We rent out welding cells to small fabrication shops and need a compact six-axis arc welding robot arm with its MIG torch, floor-mounted. Our cells change hands every few weeks. Operators are often new, torches get driven into fixtures, and cells are hosed down before return. A knocked torch must give way, stop the robot and return to its taught point. Outside metal on the torch, except at the contact tip, must not be live. Apart from the torch cable, nothing should hang outside where a clamp can catch it. Our fitters must be able to restore the joints' zero positions on site, and to change any backup battery without losing them.

The arm stands on our existing cell plate, with four M10 holes on a 160 mm square. Tools fit an ISO 9409-1-31.5-4-M5 flange, and the wire is 1.2 mm. One cable comes from the control cabinet, which is outside this order. Two 4 mm air lines must reach the elbow. We expect 800 arms a year.

| Need | Target or limit |
|---|---|
| Load at flange, torch included | 7 kg, centred up to 120 mm ahead and 100 mm off axis |
| Reach, swivel axis to wrist centre | 927 mm |
| Swivel range; wrist bend range | at least ±150°; ±120° |
| Speed of the three main axes; the three wrist axes | at least 280°/s; 480°/s |
| Repeatability | ±0.1 mm |
| Mass with torch | 42 kg at most |
| Base, without the plugged-in cable | within 210 mm wide, 270 mm deep |
| Forearm width ahead of the elbow | 150 mm at most |
| Moment at which the torch gives way | 5 to 13 N m |
| Protection; surroundings | IP67; 0 to 45 °C |
| Supply | 200 V, 1 kW mean |
| Factory cost, without cabinet | €9,000 |

## Design

## What 7 kg asks of each joint

The load's centre can lie 200 mm ahead of the wrist centre (80 mm to the flange, then 120) and 100 mm off axis. That is a lever of √(200² + 100²) = 224 mm, or 7 × 9.81 × 0.224 = 15.4 N m on forearm roll and wrist bend. Flange roll sees 7 × 9.81 × 0.1 = 6.9 N m.

Links of 445 and 440 mm, with offsets of 40 mm at shoulder and elbow, give the reach: 40 + 445 + √(440² + 40²) = 927 mm. Stretched level, the shoulder holds the load at 1.11 m and about 20 kg of links at 0.42 m (an estimate): 9.81 × (7.8 + 8.4) = 159 N m.

## Reducers without backlash

A planetary gearbox with 3 arc minutes of play would move the wrist by 927 × 0.00087 = 0.8 mm, against the 0.1 mm allowed. All six axes therefore get strain wave reducers with crossed-roller output bearings. Motors are kept small, because rated motor power already adds up to 1.8 kW and the mean may be only 1 kW.

| Axis | Need, N m | Motor | Overall ratio | Drive, rated / peak, N m | Reducer's repeated peak, N m |
|---|---|---|---|---|---|
| Swivel | 150 to accelerate (15 kg m² × 10 rad/s², estimate) | 400 W | 91 | 80 / 178 | 281 |
| Shoulder | 159 | 600 W | 120 | 170 / 333 | 459 |
| Elbow | 63 (estimate) | 400 W | 81 | 72 / 137 | 178 |
| Forearm roll | 15.4 | 150 W | 69 | 19 / 34 | 44 |
| Wrist bend | 15.4 | 100 W | 75 | 18 / 34 | 44 |
| Flange roll | 6.9 | 150 W | 40 | 11 / 18 | 23 |

The swivel bearing sees the shoulder's 333 N m peak plus 31 kg (arm, load and shoulder drive) × 9.81 × 0.04 m, or 345 N m of tilt. It is rated for 580.

## Leads up the middle

A motor standing on the swivel axis would be simpler, but the leads would then loop outside, where clamps catch them. I put the motor beside the axis, with a belt to a hollow reducer. Ten motor leads and two air tubes rise through a guard tube of 31 mm bore, which keeps them off the spinning input shaft. Forearm roll works the same way, with a 15 mm bore for the four wrist leads.

The harness is tied or clamped on both sides of every joint that it crosses. The supply connector has 75 contacts, of which 65 are used.

## A fork over the shoulder drum

An arm on one side of the shoulder needs less metal. Its single bearing would take the swivel's 178 N m sideways, though, and leads leaving the drum's free end would have to cross outside. A fork shares that moment between bearings about 120 mm apart: 178 / 0.12 = 1.5 kN each. Its idle pivot is a sleeve with a 73 mm bore. The shoulder motor lies in the drum and reaches through the sleeve, and the leads pass beside its flats.

The cheeks stand 144 mm apart over a 140 mm drum. If the driven cheek alone carried the 333 N m peak, taken as a plate of 6 × 95 mm, it would see 333,000 / (6 × 95² / 6) = 37 MPa. That is under half of the roughly 80 MPa at which A356 yields as cast. Fatigue at its notches and screw holes must be worked out before release. Twelve M5 screws join this cheek to the shoulder hub. At 10 kN each, friction holds 12 × 10 × 0.15 × 45 = 810 N m.

## Two wrist motors in a narrow forearm

Back to back across the forearm, the motors would need 84 + 94 = 178 mm, which breaks the 150 mm limit. Motors in the elbow with shafts to the wrist would need bevel gears for both axes. I lay them across the forearm one behind the other, 120 and 175 mm behind the wrist axis, each with a belt in its own cheek. Only flange roll then needs a mitre pair. The forearm is 129 mm over its cover pads.

The fork's slot has a back with 45° flanks, which lets the wrist bend to 135°.

## A torch that tips and comes back

The torch hangs on a plunger that a spring presses into three cones through three balls. The spring gives 53.4 N/mm × 11 mm = 590 N. With the balls on a 39 mm circle, the plunger tips over two balls at 590 × 9.75 mm = 5.7 N m, and over one at 590 × 19.5 mm = 11.5 N m. Either way its middle moves back and opens a switch in the stop circuit. The balls then find the same cones again.

A twist about the shank drives the balls up the flanks of their cones. At a friction of 0.1, flanks of 45° would take 590 × 1.1 / 0.9 × 19.5 mm = 14 N m, over the 13 allowed. Mine rise at 30°, which takes 590 × 0.68 / 0.94 × 19.5 mm = 8.3 N m, opens the switch within 2° and is still steep enough for the plunger to spring back. The sensor's long screws pass through notches in the plunger and stop the twist. Notches of 7.2 mm would do so after 4°; at 12 mm they allow 10°, and cones 11 mm wide keep the balls on their flanks that far. The spring is then 2 mm shorter and presses with 697 N, so the twist takes 9.8 N m.

In the torch, the live copper tube runs in a glass-fibre sleeve inside a dead brass tube. Laminate parts insulate the torch body and the nozzle. With the torch cable on, only the tip is live outside; the insulation is to be tested.

## Castings for 800 arms

Iron housings would weigh 2.7 times as much at equal walls, so the links are aluminium. Milling these hollow shapes from solid wastes most of the block, and dies for eleven castings are hard to repay at 800 a year within €9,000. Sand cores also form the closed web and the hollow housings. The shapes pay with 1.2° of draft and 2 mm of stock on machined faces.

| Pieces | Material | Process |
|---|---|---|
| Pedestal, turret, lower arm, elbow housing, forearm, wrist body | A356 | sand cast, machined, painted |
| Side covers, elbow cap | A356, 3.5 mm walls | sand cast, rims machined |
| Pivot hubs and sleeves, tool flange | steel C45 | turned; sleeve journals ground |
| Input shafts | 42CrMo4 | turned, ground |
| Driven pulleys, guard tubes, nose cap, sensor body | 6061-T6 | turned |
| Motor plates; tie brackets | S235; DC01 | laser cut; brackets bent |
| Gaskets | NBR | die cut |
| Torch bracket and holder | A356 | investment cast |
| Torch body and tip holder; tip and nozzle | brass; copper | turned |

Motors, reducers, bearings, belts, seals, mitre gears and the connector are bought. Both wrist motors share one plate design.

## Keeping water out and oil in

Lip seals close the swivel, shoulder, elbow, forearm roll and wrist bend joints. Covers sit on 1 mm gaskets squeezed to 0.8 mm. The shoulder reducer runs in oil, because its input reaches 6,300 rpm; the others run in grease. All have plugs that are reached from outside or under a cover.

## Building it and setting zero again

1. Fit the shoulder and swivel reducers to the turret, set it on the pedestal, and bring the swivel motor in from below.
2. Lower the arm's fork over the drum, and fit hub, motor and sleeve through the cheeks.
3. Fit the elbow in the upper fork with its hub and sleeve, then put its motor into the arm's web.
4. Build forearm and wrist on the bench, then join them to the elbow.
5. Clamp the harness, and close the covers.
6. Add the closed sensor, the bracket and the torch.

Belts are tensioned by slotted motor plates. Each joint has a pair of drilled zero marks. After a lost turn count they show the right motor turn, 360 / 120 = 3° or wider. After a belt or motor change they are too coarse: 0.1 mm at the swivel's 79 mm radius is 1.2 mm at the wrist, so a gauge for them has to be designed. The backup board has plugs for two cells, so a new one can go in before the old one comes out, with the power off.

## Check against the brief

| Target | Verdict |
|---|---|
| 7 kg at the stated offset | to be confirmed at the bare flange: static torque is tightest at the shoulder, 159 of 170 N m, and the links, whose masses are estimated, must be weighed. Missed beyond the torch sensor, where 7 × 9.81 × 0.115 = 7.9 N m can trip it. A stiffer spring would pass 13 N m the other way (2 × 7.9 = 15.8). May tools heavier than the torch go on the bare flange, without the sensor? |
| Reach 927 mm | met |
| Ranges | met: ±170°, or at least ±150° with the larger swivel stop, and ±135°, with the torch turned clear of the forearm |
| Speeds | met: slowest main axis 315°/s (limit 280), slowest wrist axis 550°/s (480) |
| Repeatability | to be tested |
| Mass 42 kg | 35.5 kg budgeted, perhaps 2 kg more as built; to be weighed |
| Base | met: 188 × 235 mm, within 210 × 270, with holes for M10 on the 160 mm square |
| Forearm width | met: 129 of 150 mm |
| Tool flange; wire; air | met as drawn: four M5 on 31.5 mm with a 20 mm recess; tip bore 1.35 mm for 1.2 mm wire; two 4 mm tubes to ports on the elbow |
| Torch gives way | met by calculation: 5.7 to 11.5 N m for tipping, if the spring is ordered to within 12% of its force, 8.3 to 9.8 N m for a twist about the shank; the return to the taught point, above all from a twist, and whether its 10° are enough while the robot stops, to be tested. Some ways the torch tips only about 6° before the plunger meets the cap; the room needed for stopping must be worked out |
| IP67, 0 to 45 °C | to be tested; the torch sensor's cap, its joint with the flange adapter and its long screws have no seals in the model yet, and need them first |
| 200 V, 1 kW mean | 200 V met; mean power to be tested |
| €9,000 | not costed, which must be done before release; sand castings, laser-cut plates and shared wrist parts serve it |

Trade-offs that I accept, save where a change is named:
- The swivel's end stop holds an overrun at teaching speed, not at full speed. Software limits can fail, so buffer and lug must be enlarged to absorb the full-speed swing with the motor still pushing over as much as 20° (0.35 rad), ½ × 15 × 6.54² + 178 × 0.35 = 383 J; their travel, to be worked out, may take some of the spare 20°. The shoulder and elbow stop on M8 bolts too, which have to be sized for full speed as well.
- The torch gives way twice as easily in some directions as in others.
- Sensor, bracket and torch use about 1.5 kg of the 7 kg.
- The sensor's lead runs outside, along the torch cable. Only that cable may hang there, so this need is missed: the lead must go inside its jacket, up to a guard at the sensor, with slack there for the torch to tip. The guard's shape and the length of the slack have to be worked out with the torch cable.
- Thick places in the pedestal, turret, lower arm and elbow housing may hold small shrinkage voids, so first castings should be cut open.

The arm modelled below still has the old end stops, the loose lead and the unsealed torch sensor. All must be put right before we release it for production.

design.py (build123d, millimetres) builds the pieces and their assembly, and ends with product, the parts list, where each made piece names the folder of its shop programs. Its other words: bodies: what moves as one, the first standing still; joins: how the copies of a body hold; joints: a tree, each at 0 in the pose drawn; couples: gears, screws, belts and cables; cables: drawn only; order: each copy with the way it comes from, and how far; show: about six seconds of the product at work; stands: false if it is held, hung or bolted down; mounted: what a wall, door or bench holds; yearly: how many are made in a year; spec: the ratings, loads, sizes and flows of such a product; drives: what moves each axis; tools: tool points with their payload; tolerances: datums, sizes and fits that matter, by piece. Part 1 of 4:

FILE: design.py
"""Six-axis arc welding robot, 7 kg payload, 927 mm reach, with shock sensor and MIG torch."""

import math
from dataclasses import dataclass
from functools import cache
from itertools import accumulate

from build123d import *


# ---------------------------------------------------------------- axes
l_x, l_z = 40, 330  # shoulder axis, from the middle of the foot
arm_length = 445
r_z, forearm_length = 40, 440  # roll axis above the elbow axis; elbow to wrist centre
wrist_length = 80
pose = {"S": -10, "L": -14, "U": -13, "R": 0, "B": -31, "T": 0}  # from arm upright, forearm level
limits = {"S": (-170, 170), "L": (-65, 145), "U": (-70, 190), "R": (-190, 190), "B": (-135, 135), "T": (-360, 360)}

# ---------------------------------------------------------------- shop sizes
stock = 2  # on machined faces of castings
draft = math.tan(math.radians(1.2))
lead = 0.5  # lead-in chamfers
blend = 4  # on the edges and in the corners of castings
slip = 0.03  # comes off a pilot or shaft that slides into its bore
pin_grip = 0.02  # holes that hold a pin are reamed under size
pin_room = 1  # a dowel that only clocks a piece stands in a slot, which is this much longer than wide
gasket_t, squeezed = 1, 0.8  # gaskets, free and as fitted
pitch = {3: 0.5, 4: 0.7, 5: 0.8, 6: 1, 8: 1.25, 10: 1.5}
tap_drill = {3: 2.5, 4: 3.3, 5: 4.2, 6: 5, 8: 6.8, 10: 8.5}
clear = {3: 3.4, 4: 4.5, 5: 5.5, 6: 6.6, 8: 9, 10: 12}
head = {3: 5.5, 4: 7, 5: 8.5, 6: 10, 8: 13, 10: 16}  # ISO 4762
key = {3: 2.5, 4: 3, 5: 4, 6: 5, 8: 6, 10: 8}
plug_thread, plug_length, plug_seat, way_d = 5, 6, 10.5, 3  # grease and oil plugs, and the ways behind them
point = math.tan(math.radians(20))  # of a 140 degree drill

LOW, HIGH = (Align.CENTER, Align.CENTER, Align.MIN), (Align.CENTER, Align.CENTER, Align.MAX)


def journal(d, sliding=False):
    """The ground seat of a bearing with that bore: a press fit, or a sliding one (f6)."""
    return d - 0.02 if sliding else d + (0.01 if d > 8 else 0.007)


def above(z, x=0, y=0):
    return Plane((x, y, z), (1, 0, 0), (0, 0, 1))


def below(z, x=0, y=0):
    return Plane((x, y, z), (1, 0, 0), (0, 0, -1))


def right(y, x=0, z=0):
    """Faces -Y, the robot's right side, at that distance from the middle. Its X and Y are x and z."""
    return Plane((x, -y, z), (1, 0, 0), (0, -1, 0))


def left(y, x=0, z=0):
    """Faces +Y. Its X and Y are x and -z."""
    return Plane((x, y, z), (1, 0, 0), (0, 1, 0))


def front(x, y=0, z=0):
    """Faces +X. Its X and Y are y and z."""
    return Plane((x, y, z), (0, 1, 0), (1, 0, 0))


def back(x, y=0, z=0):
    """Faces -X. Its X and Y are -y and z."""
    return Plane((x, y, z), (0, -1, 0), (-1, 0, 0))


def polar(r, angle):
    return r * math.cos(math.radians(angle)), r * math.sin(math.radians(angle))


def ring(d, count, start=0):
    return [polar(d / 2, start + 360 * k / count) for k in range(count)]


def grid(xs, ys):
    return [(x, y) for x in xs for y in ys]


def flipped(spots):
    return [(x, -y) for x, y in spots]


def half_section(corners):
    """A section to revolve about Z, from corners (diameter, z) or (diameter, z, chamfer)."""
    return Face(Wire.make_polygon([(d / 2, 0, z) for d, z in chamfered(corners)]))


def chamfered(corners):
    points = []
    for k, (d, z, *size) in enumerate(corners):
        for d2, z2, *_ in (corners[k - 1], corners[(k + 1) % len(corners)]) if size else ():
            share = size[0] / math.hypot((d2 - d) / 2, z2 - z)
            points.append((d + (d2 - d) * share, z + (z2 - z) * share))
        points += [(d, z)] * (not size)
    return points


def turned(profile, plane=Plane.XY):
    """A solid of revolution about the plane's Z, from (radius, z) corners."""
    face = Face(Wire.make_polygon([(r, 0, z) for r, z in profile]))
    return Solid.revolve(face, 360, Axis.Z).moved(plane.location)


def stepped(steps, plane):
    """A round bar along the plane's Z, from (diameter, z) corners."""
    return turned([(0, steps[0][1]), *[(d / 2, z) for d, z in steps], (0, steps[-1][1])], plane)


def rounded(plane, length, width, corner, x=0, y=0):
    """A rectangle with round corners on the plane."""
    outline = Wire.make_rect(length, width, Plane((x, y, 0)))
    return (outline.fillet_2d(corner, outline.vertices()) if corner else outline).moved(plane.location)


def ridged(plane, length, width, corner, x=0, y=0):
    """The same, with draft on its long sides from a parting at their middle."""
    low, high = width / 2 - draft * corner, width / 2 + draft * (length / 2 - corner)
    outline = Wire.make_polygon([(x + side * u, y + side * v, 0) for side in (1, -1) for u, v in ((length / 2, low), (0, high), (-length / 2, low))])
    return outline.fillet_2d(corner, [v for v in outline.vertices() if abs(v.X - x) > 1]).moved(plane.location)


def block(plane, length, width, corner, height, x=0, y=0):
    """A pad or core print that rises from the plane, with draft."""
    less = 2 * draft * abs(height)
    return Solid.make_loft([rounded(plane, length, width, corner, x, y), rounded(plane.offset(height), length - less, width - less, corner and max(corner - less / 2, 1), x, y)], ruled=True)


def bosses(plane, spots, d, height):
    """Round bosses that rise from the plane, with draft; d is their size at the top."""
    return [stepped([(d + 3 * draft * height, 0), (d, height)], plane.shift_origin(plane.from_local_coords(spot))) for spot in spots]


def outline(spine, y, share=1.0, inset=0.0, tail=0.0):
    """The side outline of a limb at y, round rows (x, z, half width): two flanks and two round ends. share and inset narrow it; tail draws its first end out."""
    rows, flanks = [(Vector(x, y, z), r) for x, z, r in spine], []
    for hand in (1, -1):
        points, ways = [], []
        for k, (centre, r) in enumerate(rows):
            (a, ra), (b, rb) = rows[max(k - 1, 0)], rows[min(k + 1, len(rows) - 1)]
            along, slope = (b - a).normalized(), share * (rb - ra) / (b - a).length
            out = along * -slope + Vector(along.Z, 0, -along.X) * hand * math.sqrt(1 - slope**2)
            points.append(centre + out * (r - inset) * share - along * tail * max(1 - k / 3, 0))
            ways.append(Vector(-out.Z, 0, out.X) * hand)
        flanks.append((points, ways))
    (p, tp), (q, tq) = flanks
    run = [0, *accumulate((b - a).length for (a, _), (b, _) in zip(rows, rows[1:]))]
    up = Edge.make_spline(p, [tp[0], tp[-1]], parameters=run, scale=False)
    down = Edge.make_spline(q[::-1], [-tq[-1], -tq[0]], parameters=[run[-1] - s for s in run[::-1]], scale=False)
    return Wire([up, Edge.make_tangent_arc(p[-1], tp[-1], q[-1]), down, Edge.make_tangent_arc(q[0], -tq[0], p[0])])


crown = [(1, 0), (0.982, 0.24), (0.935, 0.45), (0.85, 0.63), (0.7, 0.8), (0.5, 0.92), (0.3, 0.98), (0.12, 1)]  # share of a cover's width, of its height


def dome(spine, seam, height, wall=0.0):
    """A right-hand cover's outside, or with a wall the room in it; both start below the seam, in the stock."""
    start = seam - stock - bool(wall)
    return Solid.make_loft([outline(spine, -start - (seam + height - wall - start) * up, share, wall) for share, up in crown])


@dataclass
class Cut:
    """A machined feature. Its plane lies on the face where it starts, with Z toward the tool; depth runs into the piece, over is what stands above the plane."""

    kind: str  # face, pocket, contour, trough, seat, bore, groove, spot, cone, drill, ream, tap
    name: str
    plane: Plane
    d: float | tuple | Face  # diameter, thread, (length, width, corner radius), or what a contour leaves standing
    depth: float = 0
    spots: list | tuple = ((0, 0),)
    was: float = 0  # the diameter before the cut
    over: float = 0
    through: float = 0  # a tap goes through a wall of this thickness

    def drilled(self):
        """Depth of a tapped hole's full-size core hole."""
        return self.through + 2 * pitch[self.d] + 0.5 if self.through else self.depth + 2 * pitch[self.d]

    def room(self):
        """What the cut takes away, about its own axis."""
        if self.kind in ("face", "pocket"):
            return Solid.extrude(Face(rounded(above(-self.depth), *self.d)), (0, 0, self.depth + self.over))
        if self.kind == "contour":
            return Solid.extrude(Face(Wire.make_circle(self.was / 2 + 1), [self.d.outer_wire()]), (0, 0, -self.depth))
        if self.kind == "trough":
            return stepped([(self.d, -self.depth / 2), (self.d, self.depth / 2)], front(0))
        r, top, end = self.d / 2, self.over, -self.depth
        if self.kind == "tap":
            core, floor = tap_drill[self.d] / 2, -self.drilled()
            end = -self.through - 2 * pitch[self.d] if self.through else end
            return turned([(0, top), (r, top), (r, end), (core, end), (core, floor), (0, floor - core * point)])
        if self.kind in ("drill", "ream"):
            return turned([(0, top), (r, top), (r, end), (0, end - r * point)])
        if self.kind == "cone":
            return turned([(0, 0), (r, 0), (0, end)])
        if self.kind == "bore":
            return turned([(0, 0), (r + lead, 0), (r, -lead), (r, end), (0, end)])
        return turned([(0, top), (r, top), (r, end), (0, end)])

    def places(self):
        return spread(self.plane, self.spots)


def machine(cuts):
    """Takes each feature out of the part being built."""
    for cut in cuts:
        with Locations(*cut.places()):
            add(cut.room(), mode=Mode.SUBTRACT)


def new_edges(part, higher_than):
    """The edges that the last feature made, without those that lie low down."""
    return part.edges(Select.NEW).filter_by(lambda edge: edge.bounding_box().max.Z > higher_than)


def holes(name, plane, size, spots, depth):
    return Cut("drill", name, plane, clear[size], depth + 1, spots)


def sunk(name, plane, size, spots, over, wider=0):
    """Counterbores whose floors lie in the plane."""
    return Cut("spot", name, plane, head[size] + (wider or (0.6 if size < 5 else 1)), spots=spots, over=over)


def pin_slot(name, plane, d, depth, spots):
    """The flanks hold the dowel; along Y it has room for where the pilot or the other dowel stands."""
    return Cut("pocket", name, plane, (d + slip, d + pin_room, 1), depth, spots)


def zero_mark(surface, outward):
    """A dimple, drilled in a jig. With a joint at 0, the marks of its two links stand in line, and its encoder is set again by them."""
    return Cut("drill", "zero mark", Plane(Vector(surface) + Vector(outward).normalized(), z_dir=outward), 2, 1.8)


def plug_port(name, plane, spot, depth, over=0):
    """A plug's thread, and the way behind it."""
    return [Cut("tap", f"{name} plugs", plane, plug_thread, plug_length + 1.5, spot, over=over), Cut("drill", f"{name} ways", plane, way_d, depth, spot, over=over)]


def threads(plane, spots, size, depth):
    """Tapped holes of a bought piece, as the shop lists them."""
    return [{"male": False, "d": size, "pitch": pitch[size], "from": xyz(plane.from_local_coords((x, y, 0))), "to": xyz(plane.from_local_coords((x, y, -depth)))} for x, y in spots]


def thread(d, step, start, end, male=True):
    """A thread on the piece's own axis."""
    return {"male": male, "d": d, "pitch": step, "from": [0, 0, start], "to": [0, 0, end]}


def xyz(vector):
    return [round(v, 4) for v in vector]


def spread(plane, spots):
    return [plane.location * Pos(*spot) for spot in spots]


def bore_out(plane, spots, d, depth):
    """Plain holes in the part being built."""
    with Locations(*spread(plane, spots)):
        Cylinder(d / 2, depth, align=HIGH, mode=Mode.SUBTRACT)


# ---------------------------------------------------------------- bought units
plug = (5, 8, 10)  # a motor's socket: height, width, length


@dataclass(frozen=True)
class Servo:
    """An AC servo motor with brake and encoder. Z runs along its shaft, from the mounting face."""

    watts: int
    torque: float
    size: float
    pilot: float
    circle: float
    bolt: int
    bolts: int
    shaft: float
    reach: float
    stator: float
    brake: float
    encoder: float
    grams: tuple  # stator, rotor, brake, encoder
    direct: bool = False  # it sits on its reducer: its shaft's end is tapped, and both sockets are on the end cap
    flange = 6

    def spots(self):
        return ring(self.circle, self.bolts, 45)

    def socket(self, part):
        """Where the plug of the power and brake lead, or of the encoder lead, sits."""
        side, behind = (-1, self.direct) if part == "brake" else (1, True)
        return (self.size / 2 + plug[0] / 2, side * plug[1] / 2, -self.stator - self.brake * behind - plug[2] / 2)

    def cap(self):
        return self.size / 2 + 14

    def back(self):
        return -self.stator - self.brake - self.encoder


servo_600 = Servo(600, 1.91, 60, 50, 70, 5, 4, 14, 25, 74, 30, 16, (1180, 440, 400, 80), direct=True)
servo_400 = Servo(400, 1.27, 60, 50, 70, 5, 4, 14, 25, 66, 30, 16, (880, 340, 400, 80))
servo_150 = Servo(150, 0.477, 40, 30, 46, 4, 2, 8, 19, 54, 24, 16, (410, 130, 170, 50))
servo_100 = Servo(100, 0.318, 40, 30, 46, 4, 2, 8, 19, 44, 24, 16, (330, 100, 170, 50))


@dataclass(frozen=True)
class CupReducer:
    """A strain wave unit of the high-torque series, with a cup and a crossed-roller bearing. Z points out of its output face."""

    size: int
    ratio: int
    flange: float
    flange_t: float
    circle: float
    bolt: int
    bolts: int
    body: float
    length: float
    out: float
    out_t: float
    out_circle: float
    out_bolt: int
    out_bolts: int
    recess: float
    cup: float
    bore: float
    from_back: bool  # the side of the input shaft
    rear: float  # the opening in its back wall; 0 where it has no wall, and shares its grease with the mitre gears
    end_bolt: int  # holds the wave generator on the input shaft
    pin: float  # the width of the radial slot in its output ring that takes a dowel, if it has one
    grams: tuple  # housing, flexspline with output ring, wave generator

    def spots(self):
        return ring(self.circle, self.bolts, 180 / self.bolts)

    def out_spots(self):
        return ring(self.out_circle, self.out_bolts, 180 / self.out_bolts)

    def seat(self):
        """How far the flange's underside lies below the output face."""
        return 1 + self.flange_t

    def heads(self):
        """The same of the floors under its screw heads."""
        return 1 + self.bolt

    def cam(self):
        """Back and front of the wave generator."""
        low = (3 if self.rear else 1) - self.length
        return low, low + round(self.cup / 5)

    def shaft_end(self):
        """Where the input shaft stops, against the web in the wave generator's hub."""
        low, high = self.cam()
        return high - 1 if self.from_back else low + self.end_bolt + cam_web

    def end_seat(self):
        """The other side of that web."""
        return self.shaft_end() + (cam_web if self.from_back else -cam_web)

    def pin_spots(self):
        return [(self.out_circle / 2, 0)]


cam_web = 2
l_gear = CupReducer(32, 120, 112, 8, 103, 4, 16, 94, 50, 76, 12, 58, 6, 8, 30, 80, 14, True, 50, 4, 5, (1200, 580, 560))
u_gear = CupReducer(25, 80, 84, 7, 77, 3, 16, 70, 43, 58, 10, 44, 5, 8, 30, 62, 10, False, 16, 3, 4, (520, 270, 250))
b_gear = CupReducer(17, 50, 64, 6, 57.5, 3, 10, 51, 26.5, 42, 6, 31, 4, 6, 20, 43, 8, False, 0, 3, 0, (200, 95, 90))
t_gear = CupReducer(14, 50, 64, 9, 57.5, 3, 8, 46, 32, 50, 8, 44, 3, 8, 20, 36, 8, True, 0, 3, 0, (220, 160, 50))
l_gear_back, l_back_depth = ring(86.5, 4, 0), 11  # tapped for the motor flange
sealing_cap = (u_gear.rear, 4)  # shuts the U unit's back, through which its end screw goes in
# The L unit runs in oil, as its input reaches 6300 rpm: it is filled to the plug in the middle of its hub, and drained by the one below. The others run in grease.
ports = {l_gear: [(0, 30)], u_gear: ring(52, 2, 90)}  # through the hub and the output ring


@dataclass(frozen=True)
class HollowReducer:
    """A strain wave unit with a hat, a crossed-roller bearing and a hollow input shaft. Z rises from its fixed face."""

    size: int
    ratio: int
    inner: float
    pilot: float
    circle: float
    outer: float
    out_circle: float
    out_pilot: float
    bolt: int
    shaft: float
    hollow: float
    reach: float
    top: float
    first: float  # the angle of the first screw in the fixed face
    grams: tuple
    bolts, low, high, spigot = 12, 11, 23, 4

    def spots(self):
        return ring(self.circle, self.bolts, self.first)

    def out_spots(self):
        return ring(self.out_circle, self.bolts, 15)


s_gear = HollowReducer(32, 50, 114, 88, 100, 142, 132, 115, 5, 45, 36, 29, 43, 15, (1200, 1600, 650))  # its bearing takes 580 N m of tilt; the L drive's peak gives 345
r_gear = HollowReducer(17, 50, 63, 45, 54, 80, 73, 60, 3, 25, 19, 21.5, 33, 0, (400, 440, 160))

# bearings (bore, outside, width), lip seals (shaft, bore, width), circlips by their bore (groove, thickness)
bearings = {
    "6816": (80, 100, 10), "6812": (60, 78, 10), "6706": (30, 37, 4), "6802": (15, 24, 5),
    "6001": (12, 28, 8), "6901": (12, 24, 6), "6800": (10, 19, 5), "698": (8, 19, 6), "688": (8, 16, 5),
}
seals = {"S": (142, 150, 5), "L": (80, 100, 7), "U": (60, 78, 7), "R": (80, 90, 5), "B": (30, 37, 4)}
circlips = {28: (29.4, 1.2), 19: (20, 1)}


@dataclass(frozen=True)
class Belt:
    """An HTD belt on a motor's pulley and a reducer's."""

    pitch: int
    driver: int
    driven: int
    length: int

    def sizes(self):
        """Width, back, groove radius, groove depth, and the middle of the belt above the motor's face."""
        return {5: (9, 1.6, 1.6, 2.1, 16.5), 3: (6, 1.2, 0.9, 1.2, 15)}[self.pitch]

    def across(self, teeth):
        return round(teeth * self.pitch / math.pi - {5: 1.14, 3: 0.76}[self.pitch], 1)

    def centres(self):
        a, b = self.length - self.pitch * (self.driver + self.driven) / 2, self.pitch * (self.driver - self.driven) / math.pi
        return round((a + math.sqrt(a * a - 2 * b * b)) / 4, 1)


belts = {"S": Belt(5, 22, 40, 265), "U": Belt(5, 25, 25, 590), "R": Belt(3, 26, 36, 177), "B": Belt(3, 26, 38, 336), "T": Belt(3, 26, 21, 420)}

# ---------------------------------------------------------------- pedestal
foot, foot_t, foot_corner, bolt_square = 188, 15, 13, 160
notch_size, notch_z = (96, 30, 5), 4  # the foot stands on its corners
datum_width, datum_at = 60, 92  # flats on the foot's edges, which it is pushed against its stops by
neck_d, neck_z = 158, 198
cone_d, cone_z = 246, 180  # the cone at the foot, and where it runs into the neck
scallop, scallop_r = 60, 10
box_x, box_half, box_top, box_r = 102, 54, 189, 24  # the connector box at the back
base_wall = 5
s_seat, s_deck = 176, 166  # top and underside of the deck under the S reducer
s_recess, s_cored = s_gear.outer + 2, 118
s_motor_x, s_motor_z = -belts["S"].centres(), 136
big_plate, small_plate = 5, 4  # motor plates
s_posts, earth_post = [(-48, 41), (-48, -41), (-24, 58), (-24, -58)], (4, 62)
posts = [*s_posts, earth_post]
dowel_d, dowel_spots = 6, grid([82], (-62, 62))  # locate the foot on its plate
floor_z, floor_d, hatch_d, floor_t = 5.5, 181, 156, 2  # bottom plate
hatch_tail, floor_tail = (40, 72, 8), (50, 92, 8)  # the way in for the S motor, and the plate over it
hatch_tail_x, floor_tail_x = -70, -76
floor_spots = [spot for spot in ring(169, 16, 11.25) if spot[0] > -75] + grid([-95.5], (-34, 0, 34))
window_size, window_z = (72, 126, 8), 90  # behind the connector plate
panel_size, panel_t = (100, 148, 8), 4
panel_spots = grid((-43.5, 43.5), (-60, 0, 60))
grease_y, grease_x, grease_z = 26, 78, (187, 170)
inlet_d, inlet_x = 4, 43  # from the lower plug to the reducer's port; the old grease leaves by the recess and the upper plug
stop_r, stop_size = 88, (18, 12, 3)  # the circle of the S buffer, and the lug that it meets


def corner_cutters(across, corner, taper):
    """Four upright scoops that leave the floor bolts free."""
    return [block(above(cone_z + 4), 80, 80, corner, -cone_z, x, y) if taper else Solid.extrude(Face(rounded(Plane.XY, 80, 80, corner, x, y)), (0, 0, cone_z)) for x, y in grid(*[(-across - 40, across + 40)] * 2)]


@cache
def pedestal_skin():
    with BuildPart() as skin:
        with BuildSketch(Plane.XZ):
            with BuildLine():
                Polyline((neck_d / 2, neck_z + stock), (0, neck_z + stock), (0, 10), (cone_d / 2, 10), (neck_d / 2 + 2.5, cone_z))
                TangentArc((neck_d / 2 + 2.5, cone_z), (neck_d / 2, neck_z + stock), tangent=(neck_d / 2 + 2.5 - cone_d / 2, cone_z - 10))
            make_face()
        revolve(axis=Axis.Z)
        for z, across in ((10, foot - 2), (neck_z + stock, neck_d + 1)):
            with BuildSketch(above(z)):
                Rectangle(across, across)
        loft(mode=Mode.INTERSECT)
        add(corner_cutters(scallop - 2, scallop_r + 2, True), mode=Mode.SUBTRACT)
        fillet(new_edges(skin, foot_t), blend)
        with BuildPart() as box:
            add(block(above(-stock), box_x - 30 + stock + 4, 2 * box_half + 6, 0, box_top + stock, x=-(box_x + 30 + stock + 4) / 2))
            fillet(box.edges().group_by(Axis.Z)[-1].sort_by(Axis.X)[:3], box_r)
        add(block(above(-stock), foot, foot, foot_corner, foot_t + stock))
        add(block(above(box_top - 20), *stop_size, 28, x=-stop_r + 3))
    return skin.part


@cache
def pedestal_room():
    with BuildPart() as room:
        add(stepped([(cone_d - 2 * base_wall - 3, foot_t), (neck_d - 2 * base_wall + 12, s_deck - stock)], Plane.XY))
        for z, across in ((10, foot - 2 - 2 * base_wall), (neck_z, neck_d + 1 - 2 * base_wall)):
            with BuildSketch(above(z)):
                Rectangle(across, across)
        loft(mode=Mode.INTERSECT)
        add(corner_cutters(scallop - base_wall - 1, scallop_r + base_wall + 1, False), mode=Mode.SUBTRACT)
        add(Solid.extrude(Face(rounded(above(foot_t), box_x - 50, 2 * box_half - 2 * base_wall - 2, 12, x=-box_x / 2 - 17)), (0, 0, s_deck - stock - foot_t - 0.5)))
        add(bosses(below(s_deck), flipped(posts), 12, s_deck - s_motor_z - big_plate + stock), mode=Mode.SUBTRACT)
        add(stepped([(hatch_d - 2, -25), (hatch_d, -stock), (hatch_d, foot_t + 1)], Plane.XY))
        add(Solid.extrude(Face(rounded(above(-15, hatch_tail_x), *hatch_tail)), (0, 0, 15 + foot_t + 5)))
        add(Solid.extrude(Face(rounded(back(-box_x + 14, z=window_z), *window_size)), (-34, 0, 0)))
        add(stepped([(s_gear.pilot - 4, s_deck - 5), (s_gear.pilot - 4, s_seat + stock), (s_cored - 1, s_seat + stock), (s_cored, neck_z + stock), (s_cored - 2, neck_z + 20)], Plane.XY))
    return room.part


pedestal_cuts = [
    Cut("face", "foot", below(0), (240, 200, 0), over=5),
    Cut("seat", "recess for the bottom plate", below(0), floor_d, floor_z, was=hatch_d),
    Cut("pocket", "recess for its tail", below(0, floor_tail_x - 10), (floor_tail[0] + 20, floor_tail[1] + 1, 9), floor_z),
    Cut("pocket", "notches at the sides", below(0), notch_size, notch_z, [(0, -95), (0, 95)]),
    Cut("pocket", "notch at the front", below(0), (notch_size[1], notch_size[0], notch_size[2]), notch_z, [(95, 0)]),
    Cut("pocket", "datums at the sides", below(0), (datum_width + 10, 20, 9), foot_t + 0.5, grid([0], (-datum_at - 10, datum_at + 10))),
    Cut("pocket", "datum at the front", below(0), (20, datum_width + 10, 9), foot_t + 0.5, [(datum_at + 10, 0)]),
    Cut("tap", "bottom plate screws", below(floor_z), 4, 6.5, floor_spots),
    Cut("drill", "floor bolts", below(0), clear[10], foot_t + 1, grid(*[(-bolt_square / 2, bolt_square / 2)] * 2)),
    Cut("ream", "dowel holes", below(0), dowel_d, 8, dowel_spots),
    Cut("spot", "posts", below(s_motor_z + big_plate), 14, spots=flipped(posts), over=stock + 1),
    Cut("face", "neck", above(neck_z), (170, 170, 0), over=5),
    Cut("seat", "reducer seat", above(neck_z), s_recess, neck_z - s_seat, was=s_gear.pilot - 4),
    Cut("bore", "seal seat", above(neck_z), seals["S"][1], seals["S"][2], was=s_recess),
    Cut("bore", "reducer pilot", above(s_seat), s_gear.pilot, s_seat - s_deck + stock + 0.5, was=s_gear.pilot - 4),
    Cut("groove", "screw seat", above(s_deck), s_gear.circle + 10, stock + 1, was=s_gear.pilot),
    holes("reducer screws", above(s_seat), s_gear.bolt, s_gear.spots(), s_seat - s_deck),
    Cut("drill", "reliefs in the posts", above(s_seat), 5, s_seat - s_motor_z - big_plate - 11, posts),
    Cut("drill", "grease inlet", above(s_seat), inlet_d, s_seat - grease_z[1] + 1.5, [(inlet_x, grease_y)]),
    Cut("tap", "post screws", above(s_motor_z + big_plate + 11), 4, spots=posts, through=11),
    Cut("face", "connector plate seat", back(-box_x, z=window_z), (130, 220, 0), over=8),
    Cut("tap", "connector plate screws", back(-box_x, z=window_z), 4, 6.5, panel_spots),
    Cut("spot", "grease plug seats", front(grease_x - 3), 11, spots=[(grease_y, z) for z in grease_z], over=10),
    Cut("tap", "outlet plug", front(grease_x - 3), 6, spots=[(grease_y, grease_z[0])], through=10),
    Cut("drill", "inlet way", front(grease_x - 3), inlet_d, grease_x - inlet_x - 3, [(grease_y, grease_z[1])]),
    Cut("tap", "inlet plug", front(grease_x - 3), 6, 10, [(grease_y, grease_z[1])]),
    zero_mark((0, neck_d / 2 + 0.4, neck_z - 4), (0, 1, 0)),
]


def make_pedestal():
    with BuildPart() as pedestal:
        add(pedestal_skin())
        add(pedestal_room(), mode=Mode.SUBTRACT)
        machine(pedestal_cuts)
    return pedestal.part


# ---------------------------------------------------------------- turret
turret_z = neck_z + 1
drum_d, drum_half = 118, 70
ledge_z, flat_half, turret_wall = 245, 46, 5
turret_floor = 14
back_z = 268  # where the turret's back leans in toward the drum
pad_size, pad_z, pad_spots = (46, 19, 9), 234, [(-12, 0), (12, 0)]
dog_size = (24, 26, 4)  # the lug that carries the S buffer
l_lugs = (153, -84)  # degrees from +X to the L stops on the drum
pivot_depth = 17.5  # seal and bearing in an idle pivot


def turret_neck(wall):
    """The neck with its two flats and its sloping back; with a wall, the room in it."""
    with BuildPart() as neck:
        bottom = turret_z + (turret_floor if wall else -stock)
        add(stepped([(neck_d - 2 * wall, bottom), (neck_d - 2 * wall, l_z + 10)], Plane.XY))
        for y in (-90, 90):
            slope = [(-90, 0, back_z - 11 - 1.5 * wall), (-4, 0, l_z + 21 - 1.5 * wall), (-90, 0, l_z + 21)]
            extrude(Face(Wire.make_polygon(slope)), 90, (0, y, -1.5 * draft * 90), mode=Mode.SUBTRACT)
        for hand in (right, left):
            add(ledge(hand, wall), mode=Mode.SUBTRACT)
    return neck.part


def ledge(hand, wall):
    way = -1 if hand is right else 1
    y, z = flat_half - wall, ledge_z - wall
    corners = Wire.make_polygon([(-100, way * y, z), (-100, way * (y + 60), z - 60 * draft), (-100, way * (y + 60), z + 130), (-100, way * y, z + 130)])
    section = Face(corners)
    return Solid.extrude(section.fillet_2d(7 + wall, [min(section.vertices(), key=lambda v: abs(v.Y) + v.Z)]), (200, 0, 0))


@cache
def turret_skin():
    with BuildPart() as skin:
        add(turret_neck(0))
        fillet(skin.edges().filter_by(lambda edge: ledge_z - 3 < edge.bounding_box().min.Z < l_z and abs(edge.center().Y) > 1), blend)
        add(stepped([(drum_d, -drum_half - stock), (drum_d + 3, 0), (drum_d, drum_half + stock)], right(0, l_x, l_z)))
        fillet(skin.edges(Select.NEW), 1.5 * blend)
        add(block(front(neck_d / 2 - 6, z=turret_z - stock + dog_size[1] / 2 + 1), dog_size[0], dog_size[1] + 2, dog_size[2], stop_r + 13 - neck_d / 2))
        fillet(new_edges(skin, turret_z + dog_size[2]), blend - 1)
        for hand in (right, left):
            add(block(hand(neck_d / 2 - 5, z=pad_z), *pad_size, 7))
        for angle in l_lugs:
            x, z = polar(drum_d / 2 + 4, angle)
            add(block(right(flat_half - 2, l_x + x, l_z + z).rotated((0, -angle, 0)), 16, 12, 3, drum_half - flat_half + 1))
    return skin.part


@cache
def turret_room():
    idle, driven = bearings["6816"][1] - 2 * stock, l_gear.body - 2 * stock
    with BuildPart() as room:
        add(turret_neck(turret_wall))
        add(stepped([(driven - 1, -drum_half - 22), (driven, -drum_half), (driven, -49), (drum_d - 9, -43), (drum_d - 9, 43), (idle - 4, 49), (idle - 4, 53), (idle, 55), (idle, drum_half), (idle - 1, drum_half + 22)], right(0, l_x, l_z)))
        add(stepped([(s_gear.out_pilot - 2 * stock, turret_z - 22), (s_gear.out_pilot - 2 * stock, turret_z + turret_floor + 1)], Plane.XY))
    return room.part


def reducer_seat(gear, plane, cored, pilot):
    """The seat of a cup reducer whose output face lies in the plane."""
    floor = plane.offset(-gear.seat())
    return [
        Cut("seat", "recess for the reducer", plane, gear.flange + 1, gear.seat(), was=cored),
        Cut("bore", "reducer pilot", floor, gear.body, pilot, was=cored),
        Cut("tap", "reducer screws", floor, gear.bolt, 2 * gear.bolt + 1.5, gear.spots()),
    ]


turret_cuts = [
    Cut("face", "underside", below(turret_z), (200, 170, 0), over=4),
    Cut("bore", "pilot on the S reducer", below(turret_z), s_gear.out_pilot, turret_floor + 0.5, was=s_gear.out_pilot - 2 * stock),
    Cut("tap", "S reducer screws", below(turret_z), s_gear.bolt, 9.5, s_gear.out_spots()),
    Cut("tap", "S buffer", below(turret_z), 8, 14, [(stop_r, 0)]),
    Cut("face", "driven end", left(drum_half, l_x, l_z), (124, 124, 0), over=4),
    *reducer_seat(l_gear, left(drum_half, l_x, l_z), l_gear.body - 2 * stock, 16),
    Cut("tap", "left pad", left(neck_d / 2 + 2, z=pad_z), 5, 4.5, pad_spots),
    Cut("face", "idle end", right(drum_half, l_x, l_z), (124, 124, 0), over=4),
    Cut("bore", "seal and bearing", right(drum_half, l_x, l_z), bearings["6816"][1], pivot_depth, was=bearings["6816"][1] - 2 * stock),
    Cut("tap", "right pad", right(neck_d / 2 + 2, z=pad_z), 5, 4.5, pad_spots),
    zero_mark((0, neck_d / 2, turret_z + 4), (0, 1, 0)),
    zero_mark((l_x + drum_d / 2, drum_half - 4, l_z), (1, 0, 0)),
]


def make_turret():
    with BuildPart() as turret:
        add(turret_skin())
        add(turret_room(), mode=Mode.SUBTRACT)
        machine(turret_cuts)
    return turret.part


# ---------------------------------------------------------------- lower arm; its origin is on the L axis
arm_spine = [(0, 0, 62), (-14, 40, 55), (-27, 80, 48.5), (-36, 125, 43.5), (-38, 175, 42), (-37, 230, 42), (-33, 285, 42), (-24, 345, 43.5), (-11, 400, 45.5), (0, arm_length, 47.5)]
cheek_in, cheek_seat, cheek_out = 72, 83, 88
arm_rim, arm_ridge = 5, 1.6  # the flanks have draft from a parting in the middle
reliefs = [(-30, 98, 54, 60), (-21, 364, 54, 66)]  # x, z and size of the hollows in each cheek
web_room = [(0, 102, 250), (42, 103, 261), (68, 108, 286)]  # y, bottom and top of the room in the web
cover_h, cover_wall, cover_seat = 25, 3.5, 7.2
cover_spots = [(32, 404), (4, 287), (-1.5, 171), (38.5, 47), (-53.5, 392), (-69.5, 287), (-74.5, 171), (-65.5, 47)]
# half of the edge of each fork's opening: y, z, degrees from +Y into the metal, and the radii of its rounding along that way and along x
upper_fork = [(0, 257, -90, 24, 26), (24, 260.5, -73, 22, 25), (45, 271.5, -52, 17, 21), (61, 291, -30, 12, 17), (70.5, 317, -12, 9, 14), (73, 347, 0, 8, 12), (72.7, 378, 0, 8, 12), (71.5, 405, 0, 6, 11), (70, 428, 0, 1, 10)]
lower_fork = [(0, 96, 90, 34, 34), (22, 96, 90, 34, 34), (42, 95.5, 84, 32, 33), (58, 92, 66, 24, 27), (69, 82, 34, 13, 18), (73, 66, 4, 8, 13), (72.6, 49, 0, 7, 13), (71.4, 34, 0, 5, 12), (70, 21, 0, 1, 10)]
rounding = [(1, -0.07), (0.66, 0.05), (0.35, 0.24), (0.12, 0.53), (0.015, 0.85)]  # a quarter round, in its radii
u_motor_x = -37.5
u_motor_z = arm_length - round(math.sqrt(belts["U"].centres() ** 2 - u_motor_x**2), 1)
web_window = (65, 72, 5)
u_plate_spots = grid((-16, 16), (-44, 44))
u_plate_size = (50, 104, 7)
clamp_places, clamp_span = [(-37, 146), (-29, 314)], 50  # harness clamps in the right cheek
buffer_spots, buffer_pad, buffer_y = [(18, 66), (18, 382), (-43.5, 410)], 15, cheek_in - 0.5  # the L buffer and the two of U stand on flat pads


@dataclass(frozen=True)
class Pivot:
    """The seat in each cheek of a fork, for a hub on one side and a sleeve on the other.."""

    bore: float
    flange: float
    circle: float
    bolt: int
    bolts: int
    low: float  # the flange's underside and top, above the end of the drum
    high: float
    pin: float = 0  # a dowel between the screws

    def spots(self):
        return ring(self.circle, self.bolts, 180 / self.bolts)

    def pin_spots(self):
        return [(self.circle / 2, 0)]

    def seat(self, plane, wall):
        return [
            Cut("seat", "flange seat", plane, self.flange + 1, was=self.bore - 2 * stock, over=self.high - self.low + 1),
            Cut("bore", "pivot bore", plane, self.bore, wall + 0.5, was=self.bore - 2 * stock),
            Cut("tap", "flange screws", plane, self.bolt, spots=self.spots(), through=wall),
            *[Cut("ream", "dowel", plane, self.pin, wall + 1.5, self.pin_spots())] * bool(self.pin),
        ]


pivot_low = cheek_seat - drum_half
# The hubs carry the drives' torque. With screws of grade 12.9, friction holds twice the peak, and the dowels keep the zero in a crash.
l_hub_pivot, l_pivot = Pivot(81, 99, 90, 5, 12, pivot_low, pivot_low + 5, l_gear.pin), Pivot(81, 97, 89, 4, 12, pivot_low, pivot_low + 4)
u_hub_pivot, u_pivot = Pivot(61, 78, 70, 4, 12, pivot_low, pivot_low + 4, u_gear.pin), Pivot(61, 78, 70, 4, 8, pivot_low, pivot_low + 4)


@cache
def arm_flanks():
    edges = outline(arm_spine, 0).edges()
    return [sorted((p.Z, p.X) for p in edge.positions([k / 200 for k in range(201)])) for edge in edges if edge.geom_type != GeomType.CIRCLE]


def arm_face(z, hand):
    """x of the arm's front (1) or back (-1) at that height."""
    return hand * max(hand * min(flank, key=lambda p: abs(p[0] - z))[1] for flank in arm_flanks())


def fork_opening(rows, end):
    """What makes the gap between the cheeks, open toward z = end: a plain cut, and a band that rounds its edges."""
    rows = [(-y, z, 180 - angle, *radii) for y, z, angle, *radii in rows[:0:-1]] + rows
    sections = []
    for y, z, angle, deep, wide in rows:
        dy, dz = polar(1, angle)
        spot = lambda x, into: Vector(x, y + dy * into, z + dz * into)
        flanks = [[spot(arm_face(z + dz * deep * flare, hand) - hand * wide * sink, deep * flare) for flare, sink in rounding] for hand in (-1, 1)]
        curve = [*flanks[0], spot((flanks[0][-1].X + flanks[1][-1].X) / 2, 0), *flanks[1][::-1]]
        corners = [curve[-1], spot(curve[-1].X + 26, -9), spot(curve[0].X - 26, -9), curve[0]]
        sections.append(Wire([Edge.make_spline(curve, parameters=[0, 1, 2, 3, 4, 5.5, 7, 8, 9, 10, 11]), *(Edge.make_line(p, q) for p, q in zip(corners, corners[1:]))]))
    inner = [(-130, y - 4 * polar(1, angle)[0], z - 4 * polar(1, angle)[1]) for y, z, angle, *_ in rows[4:-4]]
    legs = [(-130, cheek_in, rows[-3][1]), (-130, cheek_in, end), (-130, -cheek_in, end), (-130, -cheek_in, rows[2][1])]
    return [Solid.extrude(Face(Wire.make_polygon(inner + legs)), (240, 0, 0)), Solid.make_loft(sections)]


def cover_land(spine, spots, boss, floor, rim, top):
    """The shallow hollow of a right cheek, inside its rim and screw bosses."""
    with BuildPart() as hollow:
        add(Solid.make_loft([outline(spine, -floor, inset=rim + 0.3), outline(spine, -top - 1, inset=rim)], ruled=True))
        add(bosses(right(floor - 1), spots, boss, top - floor + 3), mode=Mode.SUBTRACT)
    return hollow.part


@cache
def lower_arm_skin():
    with BuildPart() as skin:
        add(Solid.make_loft([outline(arm_spine, y, inset=-arm_ridge * (y == 0)) for y in (-cheek_out - stock, 0, cheek_out + stock)], ruled=True))
        for cutter in fork_opening(upper_fork, arm_length + 80) + fork_opening(lower_fork, -90):
            add(cutter, mode=Mode.SUBTRACT)
        add(bosses(left(-cheek_seat), flipped(buffer_spots), buffer_pad, cheek_seat - buffer_y))
        hollow = cover_land(arm_spine, cover_spots, 12, cheek_seat + stock, arm_rim, cheek_out + stock)
        add([hollow, hollow.mirror(Plane.XZ)], mode=Mode.SUBTRACT)
        add([block(hand(cheek_out, x, z), length, width, 12, -9) for x, z, length, width in reliefs for hand in (right, left)], mode=Mode.SUBTRACT)
    return skin.part


@cache
def lower_arm_rooms():
    """The room in the web with its two windows, and the two pivot bores as cast."""
    rows = [(-y, low, high) for y, low, high in web_room[:0:-1]] + web_room
    with BuildPart() as web:
        add(Solid.make_loft([rounded(right(y), 74, high - low, 28, u_motor_x, (low + high) / 2) for y, low, high in rows], ruled=True))
        for hand in (right, left):
            add(block(hand(web_room[-1][0] - 30, u_motor_x, u_motor_z), web_window[0] + 2, web_window[1] + 2, web_window[2], 70))
    ends = [(-cheek_out - 20, 1), (-cheek_out, 0), (cheek_out, 0), (cheek_out + 20, 1)]
    return [web.part, *(stepped([(pivot.bore - 2 * stock - less, y) for y, less in ends], right(0, z=z)) for pivot, z in ((l_pivot, 0), (u_pivot, arm_length)))]


def cheek_cuts(hand, shoulder, top):
    spots = (lambda points: points) if hand is right else flipped
    return [
        Cut("face", "rim", hand(cheek_out, 0, arm_length / 2), (200, 620, 0), over=4),
        *shoulder.seat(hand(cheek_seat), cheek_seat - cheek_in),
        *top.seat(hand(cheek_seat, z=arm_length), cheek_seat - cheek_in),
        Cut("tap", "cover screws", hand(cheek_out), 4, 9.2, spots(cover_spots)),
    ]


clamp_spots = [(x + side * clamp_span / 2, z) for x, z in clamp_places for side in (-1, 1)]
lower_arm_cuts = [
    *cheek_cuts(right, l_pivot, u_pivot),
    Cut("pocket", "clamp seats", right(cheek_seat), (clamp_span + 16, 18, 5), spots=clamp_places, over=stock + 1),
    Cut("tap", "clamp screws", right(cheek_seat), 4, 7.7, clamp_spots),
    Cut("tap", "buffers", right(cheek_seat + stock), 8, spots=buffer_spots, through=cheek_seat + stock - buffer_y, over=4),
    *cheek_cuts(left, l_hub_pivot, u_hub_pivot),
    Cut("pocket", "motor plate seat", left(cheek_seat, u_motor_x, u_motor_z), (u_plate_size[0] + 3, u_plate_size[1] + 8, 7), over=stock + 1),
    Cut("pocket", "room for the motor flange", left(cheek_seat, u_motor_x, u_motor_z), (69, 70, 7), over=stock + 1),
    Cut("tap", "motor plate screws", left(cheek_seat, u_motor_x, u_motor_z), 4, 8.2, u_plate_spots),
    zero_mark((arm_spine[0][2] + 0.2, cheek_in + 4, 0), (1, 0, 0)),
    zero_mark((0, cheek_in + 4, arm_length + arm_spine[-1][2] + 0.2), (0, 0, 1)),
]


def make_lower_arm():
    with BuildPart() as arm:
        add(lower_arm_skin())
        add(lower_arm_rooms(), mode=Mode.SUBTRACT)
        machine(lower_arm_cuts)
    return arm.part


# ---------------------------------------------------------------- side covers
def cover_room(spine, seam, height, wall, spots, boss):
    with BuildPart() as room:
        add(dome(spine, seam, height, wall))
        add(bosses(left(-seam - height), flipped(spots), boss, height + stock + 2), mode=Mode.SUBTRACT)
    return room.part


def cover_cuts(hand, seam, height, seat, size, spots, middle, wider):
    """hand is the side that the cover's outside faces."""
    inward, spots = (left, spots) if hand is right else (right, flipped(spots))
    return [
        Cut("face", "rim", inward(-seam, *middle), (640, 640, 0), over=4),
        sunk("screw seats", hand(seam + seat), size, spots, height - seat, wider),
        holes("screw holes", hand(seam + seat), size, spots, seat),
    ]


arm_seam = cheek_out + squeezed


def arm_cover_skin():
    return dome(arm_spine, arm_seam, cover_h)


def arm_cover_room():
    return cover_room(arm_spine, arm_seam, cover_h, cover_wall, cover_spots, 14)


def arm_cover_cuts(hand):
    return cover_cuts(hand, arm_seam, cover_h, cover_seat, 4, cover_spots, (0, arm_length / 2), 3)


@cache
def make_right_arm_cover():
    with BuildPart() as cover:
        add(arm_cover_skin())
        add(arm_cover_room(), mode=Mode.SUBTRACT)
        machine(arm_cover_cuts(right))
    return cover.part


def make_left_arm_cover():
    with BuildPart() as cover:
        mirror(make_right_arm_cover(), about=Plane.XZ)
    return cover.part


# ---------------------------------------------------------------- elbow housing; its origin is on the U axis
elbow_d, elbow_wall = 94, 4.5
cap_x, elbow_front = -60, 72
elbow_rows = [(cap_x - stock, 54, -50, 102, 33), (-25, 55, -50, 102, 37), (15, 54, -28, 97, 46), (54, 51.5, -12, 92, 50.5)]  # x, half width, bottom, top, corner
elbow_rings = [(100, 50), (99.5, 63), (97.6, 64), (97, elbow_front + stock)]  # diameter, x
rib_x, rib_size, rib_top = 14, (12, 80), 105
port_x, port_top, port_spots = -40, 106, [(0, -20), (0, 20)]  # the air ports
u_lug = (57, 14)  # radius and angle of the lug that meets a buffer beyond each end of the range of U
r_seat, r_deck, r_recess = 50, 42, 82  # the wall under the R reducer
r_motor_x, r_motor_z = 17, r_z - belts["R"].centres()
r_posts = grid((-37, 37), [44])
r_mark = Vector(0, *polar(1, 45))  # the side of the R joint's zero marks
cap_spots = grid((-39.5, 39.5), (-35.5, 87.5))
cap_depth, cap_wall, cap_seat = 40, 3.5, 7.2


def elbow_section(row, wall=0.0, x=None, share=1.0):
    half, low, high, corner = row[1:]
    return ridged(front(row[0] if x is None else x), 2 * (half - wall) * share, (high - low - 2 * wall) * share, (corner - wall) * share, 0, (low + high) / 2)


@cache
def elbow_skin():
    with BuildPart() as skin:
        add(Solid.make_loft([elbow_section(row) for row in elbow_rows]))
        add(stepped([(elbow_d - 1, -drum_half - stock), (elbow_d + 2, 0), (elbow_d - 1, drum_half + stock)], right(0)))
        fillet(skin.edges(Select.NEW), blend)
        add(stepped(elbow_rings, front(0, z=r_z)))
        sides = [(y, draft * (rib_size[1] / 2 - abs(y))) for y in (-rib_size[1] / 2, 0, rib_size[1] / 2)]
        add(Solid.make_loft([rounded(right(y, rib_x, rib_top - 17.5), rib_size[0] + 2 * more, 35 + 2 * more, 0) for y, more in sides], ruled=True))
        extrude(Face(ridged(above(port_top - 8, port_x).rotated((0, 0, 90)), 58, 18, 8)), 8 + stock, (0, 0, 1))
        x, z = polar(*u_lug)
        add(block(right(40, x, z).rotated((0, -u_lug[1], 0)), 22, 10, 3, drum_half - 42))
    return skin.part


@cache
def elbow_room():
    idle, driven, inner = bearings["6812"][1] - 2 * stock, u_gear.body - 2 * stock, elbow_d - 2 * elbow_wall
    with BuildPart() as room:
        add(Solid.make_loft([elbow_section(row, elbow_wall, row[0] - (row is elbow_rows[0])) for row in elbow_rows]))
        add(stepped([(driven - 1, -drum_half - 22), (driven, -drum_half), (driven, -48), (inner, -44), (inner + 1, 0), (inner, 44), (idle - 4, 48), (idle - 4, 53), (idle, 55), (idle, drum_half), (idle - 1, drum_half + 22)], right(0)))
        split(bisect_by=front(r_deck - stock), keep=Keep.BOTTOM)
        add(bosses(back(r_deck), r_posts, 12, r_deck - r_motor_x - small_plate + stock), mode=Mode.SUBTRACT)
        add(bosses(back(cap_x + 15), cap_spots, 13, 15 + stock + 2), mode=Mode.SUBTRACT)
        add(bosses(below(port_top), [(port_x, y) for _, y in port_spots], 15, 16), mode=Mode.SUBTRACT)
        add(stepped([(r_gear.pilot - 4, r_deck - 5), (r_gear.pilot - 4, r_seat + stock), (r_recess - 5, r_seat + stock), (r_recess - 4, elbow_front + 20)], front(0, z=r_z)))
    return room.part


elbow_cuts = [
    Cut("face", "back", back(cap_x, z=25), (130, 180, 0), over=4),
    Cut("tap", "cap screws", back(cap_x), 4, 9.2, cap_spots),
    Cut("spot", "posts for the motor plate", back(r_motor_x + small_plate), 14, spots=r_posts, over=stock + 1),
    Cut("face", "front", front(elbow_front, z=r_z), (110, 110, 0), over=4),
    Cut("seat", "reducer seat", front(elbow_front, z=r_z), r_recess, elbow_front - r_seat, was=r_gear.pilot - 4),
    Cut("bore", "seal seat", front(elbow_front, z=r_z), seals["R"][1], seals["R"][2], was=r_recess),
    Cut("bore", "reducer pilot", front(r_seat, z=r_z), r_gear.pilot, r_seat - r_deck + stock + 0.5, was=r_gear.pilot - 4),
    Cut("groove", "screw seat", front(r_deck, z=r_z), r_gear.circle + 7, stock + 1, was=r_gear.pilot),
    holes("reducer screws", front(r_seat, z=r_z), r_gear.bolt, r_gear.spots(), r_seat - r_deck),
    Cut("drill", "reliefs in the posts", front(r_seat), 5, r_seat - r_motor_x - small_plate - 11, r_posts),
    Cut("tap", "motor plate screws", front(r_motor_x + small_plate + 11), 4, spots=r_posts, through=11),
    Cut("face", "driven end", left(drum_half), (100, 100, 0), over=4),
    *reducer_seat(u_gear, left(drum_half), u_gear.body - 2 * stock, 18),
    Cut("face", "idle end", right(drum_half), (100, 100, 0), over=4),
    Cut("bore", "seal and bearing", right(drum_half), bearings["6812"][1], pivot_depth, was=bearings["6812"][1] - 2 * stock),
    Cut("pocket", "port face", above(port_top, port_x), (26, 66, 9), over=stock + 1),
    Cut("tap", "air ports", above(port_top, port_x), 8, spots=port_spots, through=16),
    zero_mark((0, drum_half - 4, elbow_d / 2 - 0.4), (0, 0, 1)),
    zero_mark(Vector(elbow_front - 4, 0, r_z) + r_mark * (elbow_rings[-1][0] / 2 + 0.2), r_mark),
]


def make_elbow_housing():
    with BuildPart() as elbow:
        add(elbow_skin())
        add(elbow_room(), mode=Mode.SUBTRACT)
        machine(elbow_cuts)
    return elbow.part


cap_seam = cap_x - squeezed
cap_crown = [(1, 0), (0.985, 0.22), (0.95, 0.44), (0.885, 0.64), (0.78, 0.81), (0.64, 0.92), (0.47, 0.98), (0.3, 1)]


def cap_dome(wall=0.0):
    start = cap_seam + stock + bool(wall)
    return Solid.make_loft([elbow_section(elbow_rows[0], wall, start + (cap_seam - cap_depth + wall - start) * up, share) for share, up in cap_crown])


def elbow_cap_room():
    with BuildPart() as room:
        add(cap_dome(cap_wall))
        add(bosses(front(cap_seam - cap_depth), cap_spots, 16, cap_depth + stock + 2), mode=Mode.SUBTRACT)
    return room.part


elbow_cap_cuts = [
    Cut("face", "rim", front(cap_seam, z=25), (130, 180, 0), over=4),
    sunk("screw seats, open to the corners", back(cap_seam - cap_seat), 4, [(y + math.copysign(1.5, y), z + math.copysign(1.5, z)) for y, z in cap_spots], 26, wider=5),
    holes("screw holes", back(cap_seam - cap_seat), 4, cap_spots, cap_seat),
]


def make_elbow_cap():
    with BuildPart() as cap:
        add(cap_dome())
        add(elbow_cap_room(), mode=Mode.SUBTRACT)
        machine(elbow_cap_cuts)
    return cap.part


# ---------------------------------------------------------------- forearm; its origin is the wrist centre
root_x = r_seat + r_gear.high - forearm_length
root = [(95, root_x - stock), (95, -343), (94, -342), (92, -254), (91, -253), (90.6, -226)]  # diameter, x
root_floor, fore_wall = 12, 4.2
root_port, root_seat = 6.5, 45.5  # the R reducer's grease plugs: behind the root's face, and from the axis
fore_spine = [(-198, 0, 45), (-165, 0, 46.5), (-130, 0, 47), (-95, 0, 46.5), (-60, 0, 41), (-28, 0, 37), (0, 0, 35)]
fore_crown = [(0, 2, 28), (30, 1.2, 17)]  # y, how far the top swells, and how far the box runs out along the root
fork_in, fork_seat, fork_out, fork_root = 37.5, 43, 46, 57
fore_cover_h, fore_cover_wall, fore_cover_seat = 16, 3.5, 4.2
fore_spots = [(-231, 0), (-100, 40.5), (-100, -40.5), (-12, 29.5), (-12, -29.5)]

fore_pads, fore_pad_size, fore_pad_top = (-211, -25), (14, 38, 6.5), 64.5
fore_pad_spots = grid(fore_pads, (-10, 10))
wrist_motor_y = 38
b_motor_x, t_motor_x = -belts["B"].centres(), -belts["T"].centres()
wrist_plate_size, wrist_plate_spots = (42, 68, 5), grid((-13, 13), (-29.5, 29.5))
fore_window, fore_window_x = (116, 48, 6), -154
barrel_half = 36
b_pivot = Pivot(42, 56, 49, 3, 6, fork_seat - barrel_half, fork_out - barrel_half)


def fork_slot(wall=0.0):
    """The room that the wrist swings in."""
    tip = -fork_root - wall * math.sqrt(2)
    section = Face(Wire.make_polygon([(tip, -fork_in - wall, 0), (tip - 70, -fork_in - wall, -70), (60, -fork_in - wall, -70), (60, -fork_in - wall, 70), (tip - 70, -fork_in - wall, 70)]))
    return Solid.extrude(section, (0, 2 * (fork_in + wall), 0))


@cache
def forearm_skin():
    rows = [(-fork_out - stock, 0, 0), *[(-y, swell, tail) for y, swell, tail in fore_crown[:0:-1]], *fore_crown, (fork_out + stock, 0, 0)]
    with BuildPart() as skin:
        add(Solid.make_loft([outline(fore_spine, y, inset=-swell, tail=tail) for y, swell, tail in rows]))
        add(stepped(root, front(0)))
        fillet(skin.edges(Select.NEW), 2.5 * blend)
        add(fork_slot(), mode=Mode.SUBTRACT)
        fillet(skin.edges(Select.NEW), blend / 2)
    return skin.part


@cache
def forearm_room():
    with BuildPart() as room:
        add(Solid.extrude(Face(rounded(right(29), 150, 2 * (47.5 - fore_wall), 22, -142)), (0, 58, 0)))
        add(fork_slot(fore_wall), mode=Mode.SUBTRACT)
        bore = r_gear.out_pilot - 2 * stock
        add(stepped([(bore - 1, root_x - 22), (bore, root_x + root_floor), (root[0][0] - 2 * fore_wall - 2, root_x + root_floor), (root[-1][0] - 2 * fore_wall - 1, -240), (56, -200)], front(0)))
        for hand in (right, left):
            add(block(hand(25, fore_window_x), fore_window[0] + 1, fore_window[1] + 1, fore_window[2], 42))
    return room.part


def forearm_bores():
    return stepped([(b_pivot.bore - 2 * stock - less, y) for y, less in ((-fork_out - 20, 1), (-fork_out, 0), (fork_out, 0), (fork_out + 20, 1))], right(0))


def fork_cuts(hand, motor_x):
    return [
        Cut("face", "rim", hand(fork_out, -100), (300, 120, 0), over=4),
        *b_pivot.seat(hand(fork_seat), fork_seat - fork_in),
        Cut("pocket", "motor plate seat", hand(fork_out, motor_x), (wrist_plate_size[0] + 5, wrist_plate_size[1] + 2, 5), fork_out - wrist_motor_y),
        Cut("tap", "motor plate screws", hand(wrist_motor_y, motor_x), 3, 6.8, wrist_plate_spots),
        Cut("tap", "cover screws", hand(fork_out), 3, 5.8, fore_spots),
    ]


root_plugs = [above(root_seat, root_x + root_port), left(root_seat, root_x + root_port)]
forearm_cuts = [
    *fork_cuts(left, b_motor_x),
    *fork_cuts(right, t_motor_x),
    Cut("face", "root", back(root_x), (110, 110, 0), over=4),
    Cut("bore", "pilot on the R reducer", back(root_x), r_gear.out_pilot, root_floor + 0.5, was=r_gear.out_pilot - 2 * stock),
    Cut("tap", "R reducer screws", back(root_x), r_gear.bolt, 8.8, r_gear.out_spots()),
    *[cut for plane in root_plugs for cut in (Cut("spot", "plug seat", plane, plug_seat, over=2.5), *plug_port("grease", plane, [(0, 0)], root_seat - r_gear.out_pilot / 2 + stock + 1))],
    zero_mark(Vector(root_x + 3, 0, 0) + r_mark * root[0][0] / 2, r_mark),
    zero_mark((0, -fork_in - 4, fore_spine[-1][2] + 0.4), (0, 0, 1)),
]


def make_forearm():
    with BuildPart() as forearm:
        add(forearm_skin())
        add([forearm_room(), forearm_bores()], mode=Mode.SUBTRACT)
        machine(forearm_cuts)
    return forearm.part


fore_seam = fork_out + squeezed


def forearm_cover_skin():
    with BuildPart() as skin:
        add(dome(fore_spine, fore_seam, fore_cover_h))
        add([block(right(fore_seam + 9, x), *fore_pad_size, fore_pad_top - fore_seam - 9) for x in fore_pads])
    return skin.part


def forearm_cover_room():
    return cover_room(fore_spine, fore_seam, fore_cover_h, fore_cover_wall, fore_spots, 10)


def forearm_cover_cuts(hand):
    return [*cover_cuts(hand, fore_seam, fore_cover_h, fore_cover_seat, 3, fore_spots, (-100, 0), 1), Cut("tap", "pads", hand(fore_pad_top), 3, 3, fore_pad_spots)]


@cache
def make_right_forearm_cover():
    with BuildPart() as cover:
        add(forearm_cover_skin())
        add(forearm_cover_room(), mode=Mode.SUBTRACT)
        machine(forearm_cover_cuts(right))
    return cover.part


def make_left_forearm_cover():
    with BuildPart() as cover:
        mirror(make_right_forearm_cover(), about=Plane.XZ)
    return cover.part


# ---------------------------------------------------------------- wrist body; its origin is the wrist centre
barrel_d, nose_d, nose_from, nose_to = 70, 73, 53, 67
t_face = 72  # the T reducer's output face
wrist_neck = [(8, 56, 60, 16), (30, 54, 56, 15), (42, 52, 54, 16)]  # x, width, height, corner
neck_end = wrist_neck[-1][0]
wrist_ribs = grid((-21.5, 21.5), (-22.5, 22.5))
nose_flat = 34.4
cross_seat, t_seat, gear_back = 15, 27, 14  # shoulders of the bevel shafts' bearings, and the gears' backs
gear_room = 36
b_idle_depth = bearings["6706"][2] + seals["B"][2]
b_idle_bore = bearings["6706"][1] - 0.02  # the outer ring turns against the load, and is pressed in; the sleeve slides into the inner ring
b_relief_d, b_relief = 35, 0.3  # keeps the inner ring off the shoulder
gear_plug, t_plug = above(28, 18), above(26.5, 33)  # grease goes in at the T reducer, and out above the mitre gears
t_way_z = 15


@cache
def wrist_skin():
    with BuildPart() as skin:
        add(stepped([(barrel_d - 0.6, -barrel_half - stock), (barrel_d + 1, 0), (barrel_d - 0.6, barrel_half + stock)], right(0)))
        add(Solid.make_loft([ridged(front(x), *sizes) for x, *sizes in wrist_neck]))
        add(Solid.make_loft([ridged(front(neck_end), *wrist_neck[-1][1:]), ridged(front(neck_end + 1.5), 40, 40, 18)], ruled=True))
        add(stepped([(57, neck_end - 2), (57, nose_from - 3), (nose_d - 5, nose_from), (nose_d, nose_from + 2), (nose_d, nose_to + stock)], front(0)))
        with BuildSketch(front(nose_from - 1)):
            Polygon((-20, nose_flat - 10 * draft), (0, nose_flat + 10 * draft), (20, nose_flat - 10 * draft), (20, nose_d), (-20, nose_d), align=None)
        extrude(amount=20, mode=Mode.SUBTRACT)
        for y, z in wrist_ribs:
            add(stepped([(9, 20), (9, neck_end - 2.5), (7, neck_end - 1.5)], front(0, y, z)))
        y, z = wrist_ribs[-1]  # the grooves above and below the ribs are filled, as sand would not leave them
        add(Solid.make_loft([ridged(front(x), 2 * y + 1, 2 * z + across, 0.5) for x, across in ((20, 8.9), (neck_end - 2.6, 8.9), (neck_end - 1.6, 6.9))], ruled=True))
    return skin.part


@cache
def wrist_room():
    driven, idle, small = b_gear.body - 2 * stock, bearings["6706"][1] - 2 * stock, 14
    with BuildPart() as room:
        add(stepped([(driven - 1, -barrel_half - 22), (driven, -barrel_half), (driven, 6), (gear_room, cross_seat - 4), (small, cross_seat - 2.5), (small, barrel_half - 6), (idle, barrel_half - 6), (idle, barrel_half), (idle - 1, barrel_half + 22)], right(0)))
        add(stepped([(small, 0), (small, t_face - t_gear.length + 1.5), (t_gear.body - 2 * stock, t_face - t_gear.length + 1.5), (t_gear.body - 2 * stock, nose_to), (t_gear.body - 2 * stock - 1, nose_to + 22)], front(0)))
    return room.part


def bevel_seat(plane, depth):
    """Two 6800 bearings and their circlip, with the shoulder at that depth."""
    _, bore, width = bearings["6800"]
    groove, thick = circlips[bore]
    return [
        Cut("bore", "bevel shaft bearings", plane, bore, depth, was=14),
        Cut("spot", "way for the gear", plane.offset(-depth), bore - 1.5, 8),
        Cut("groove", "circlip", plane.offset(2 * width + thick + 0.1 - depth), groove, thick + 0.1, was=bore),
    ]
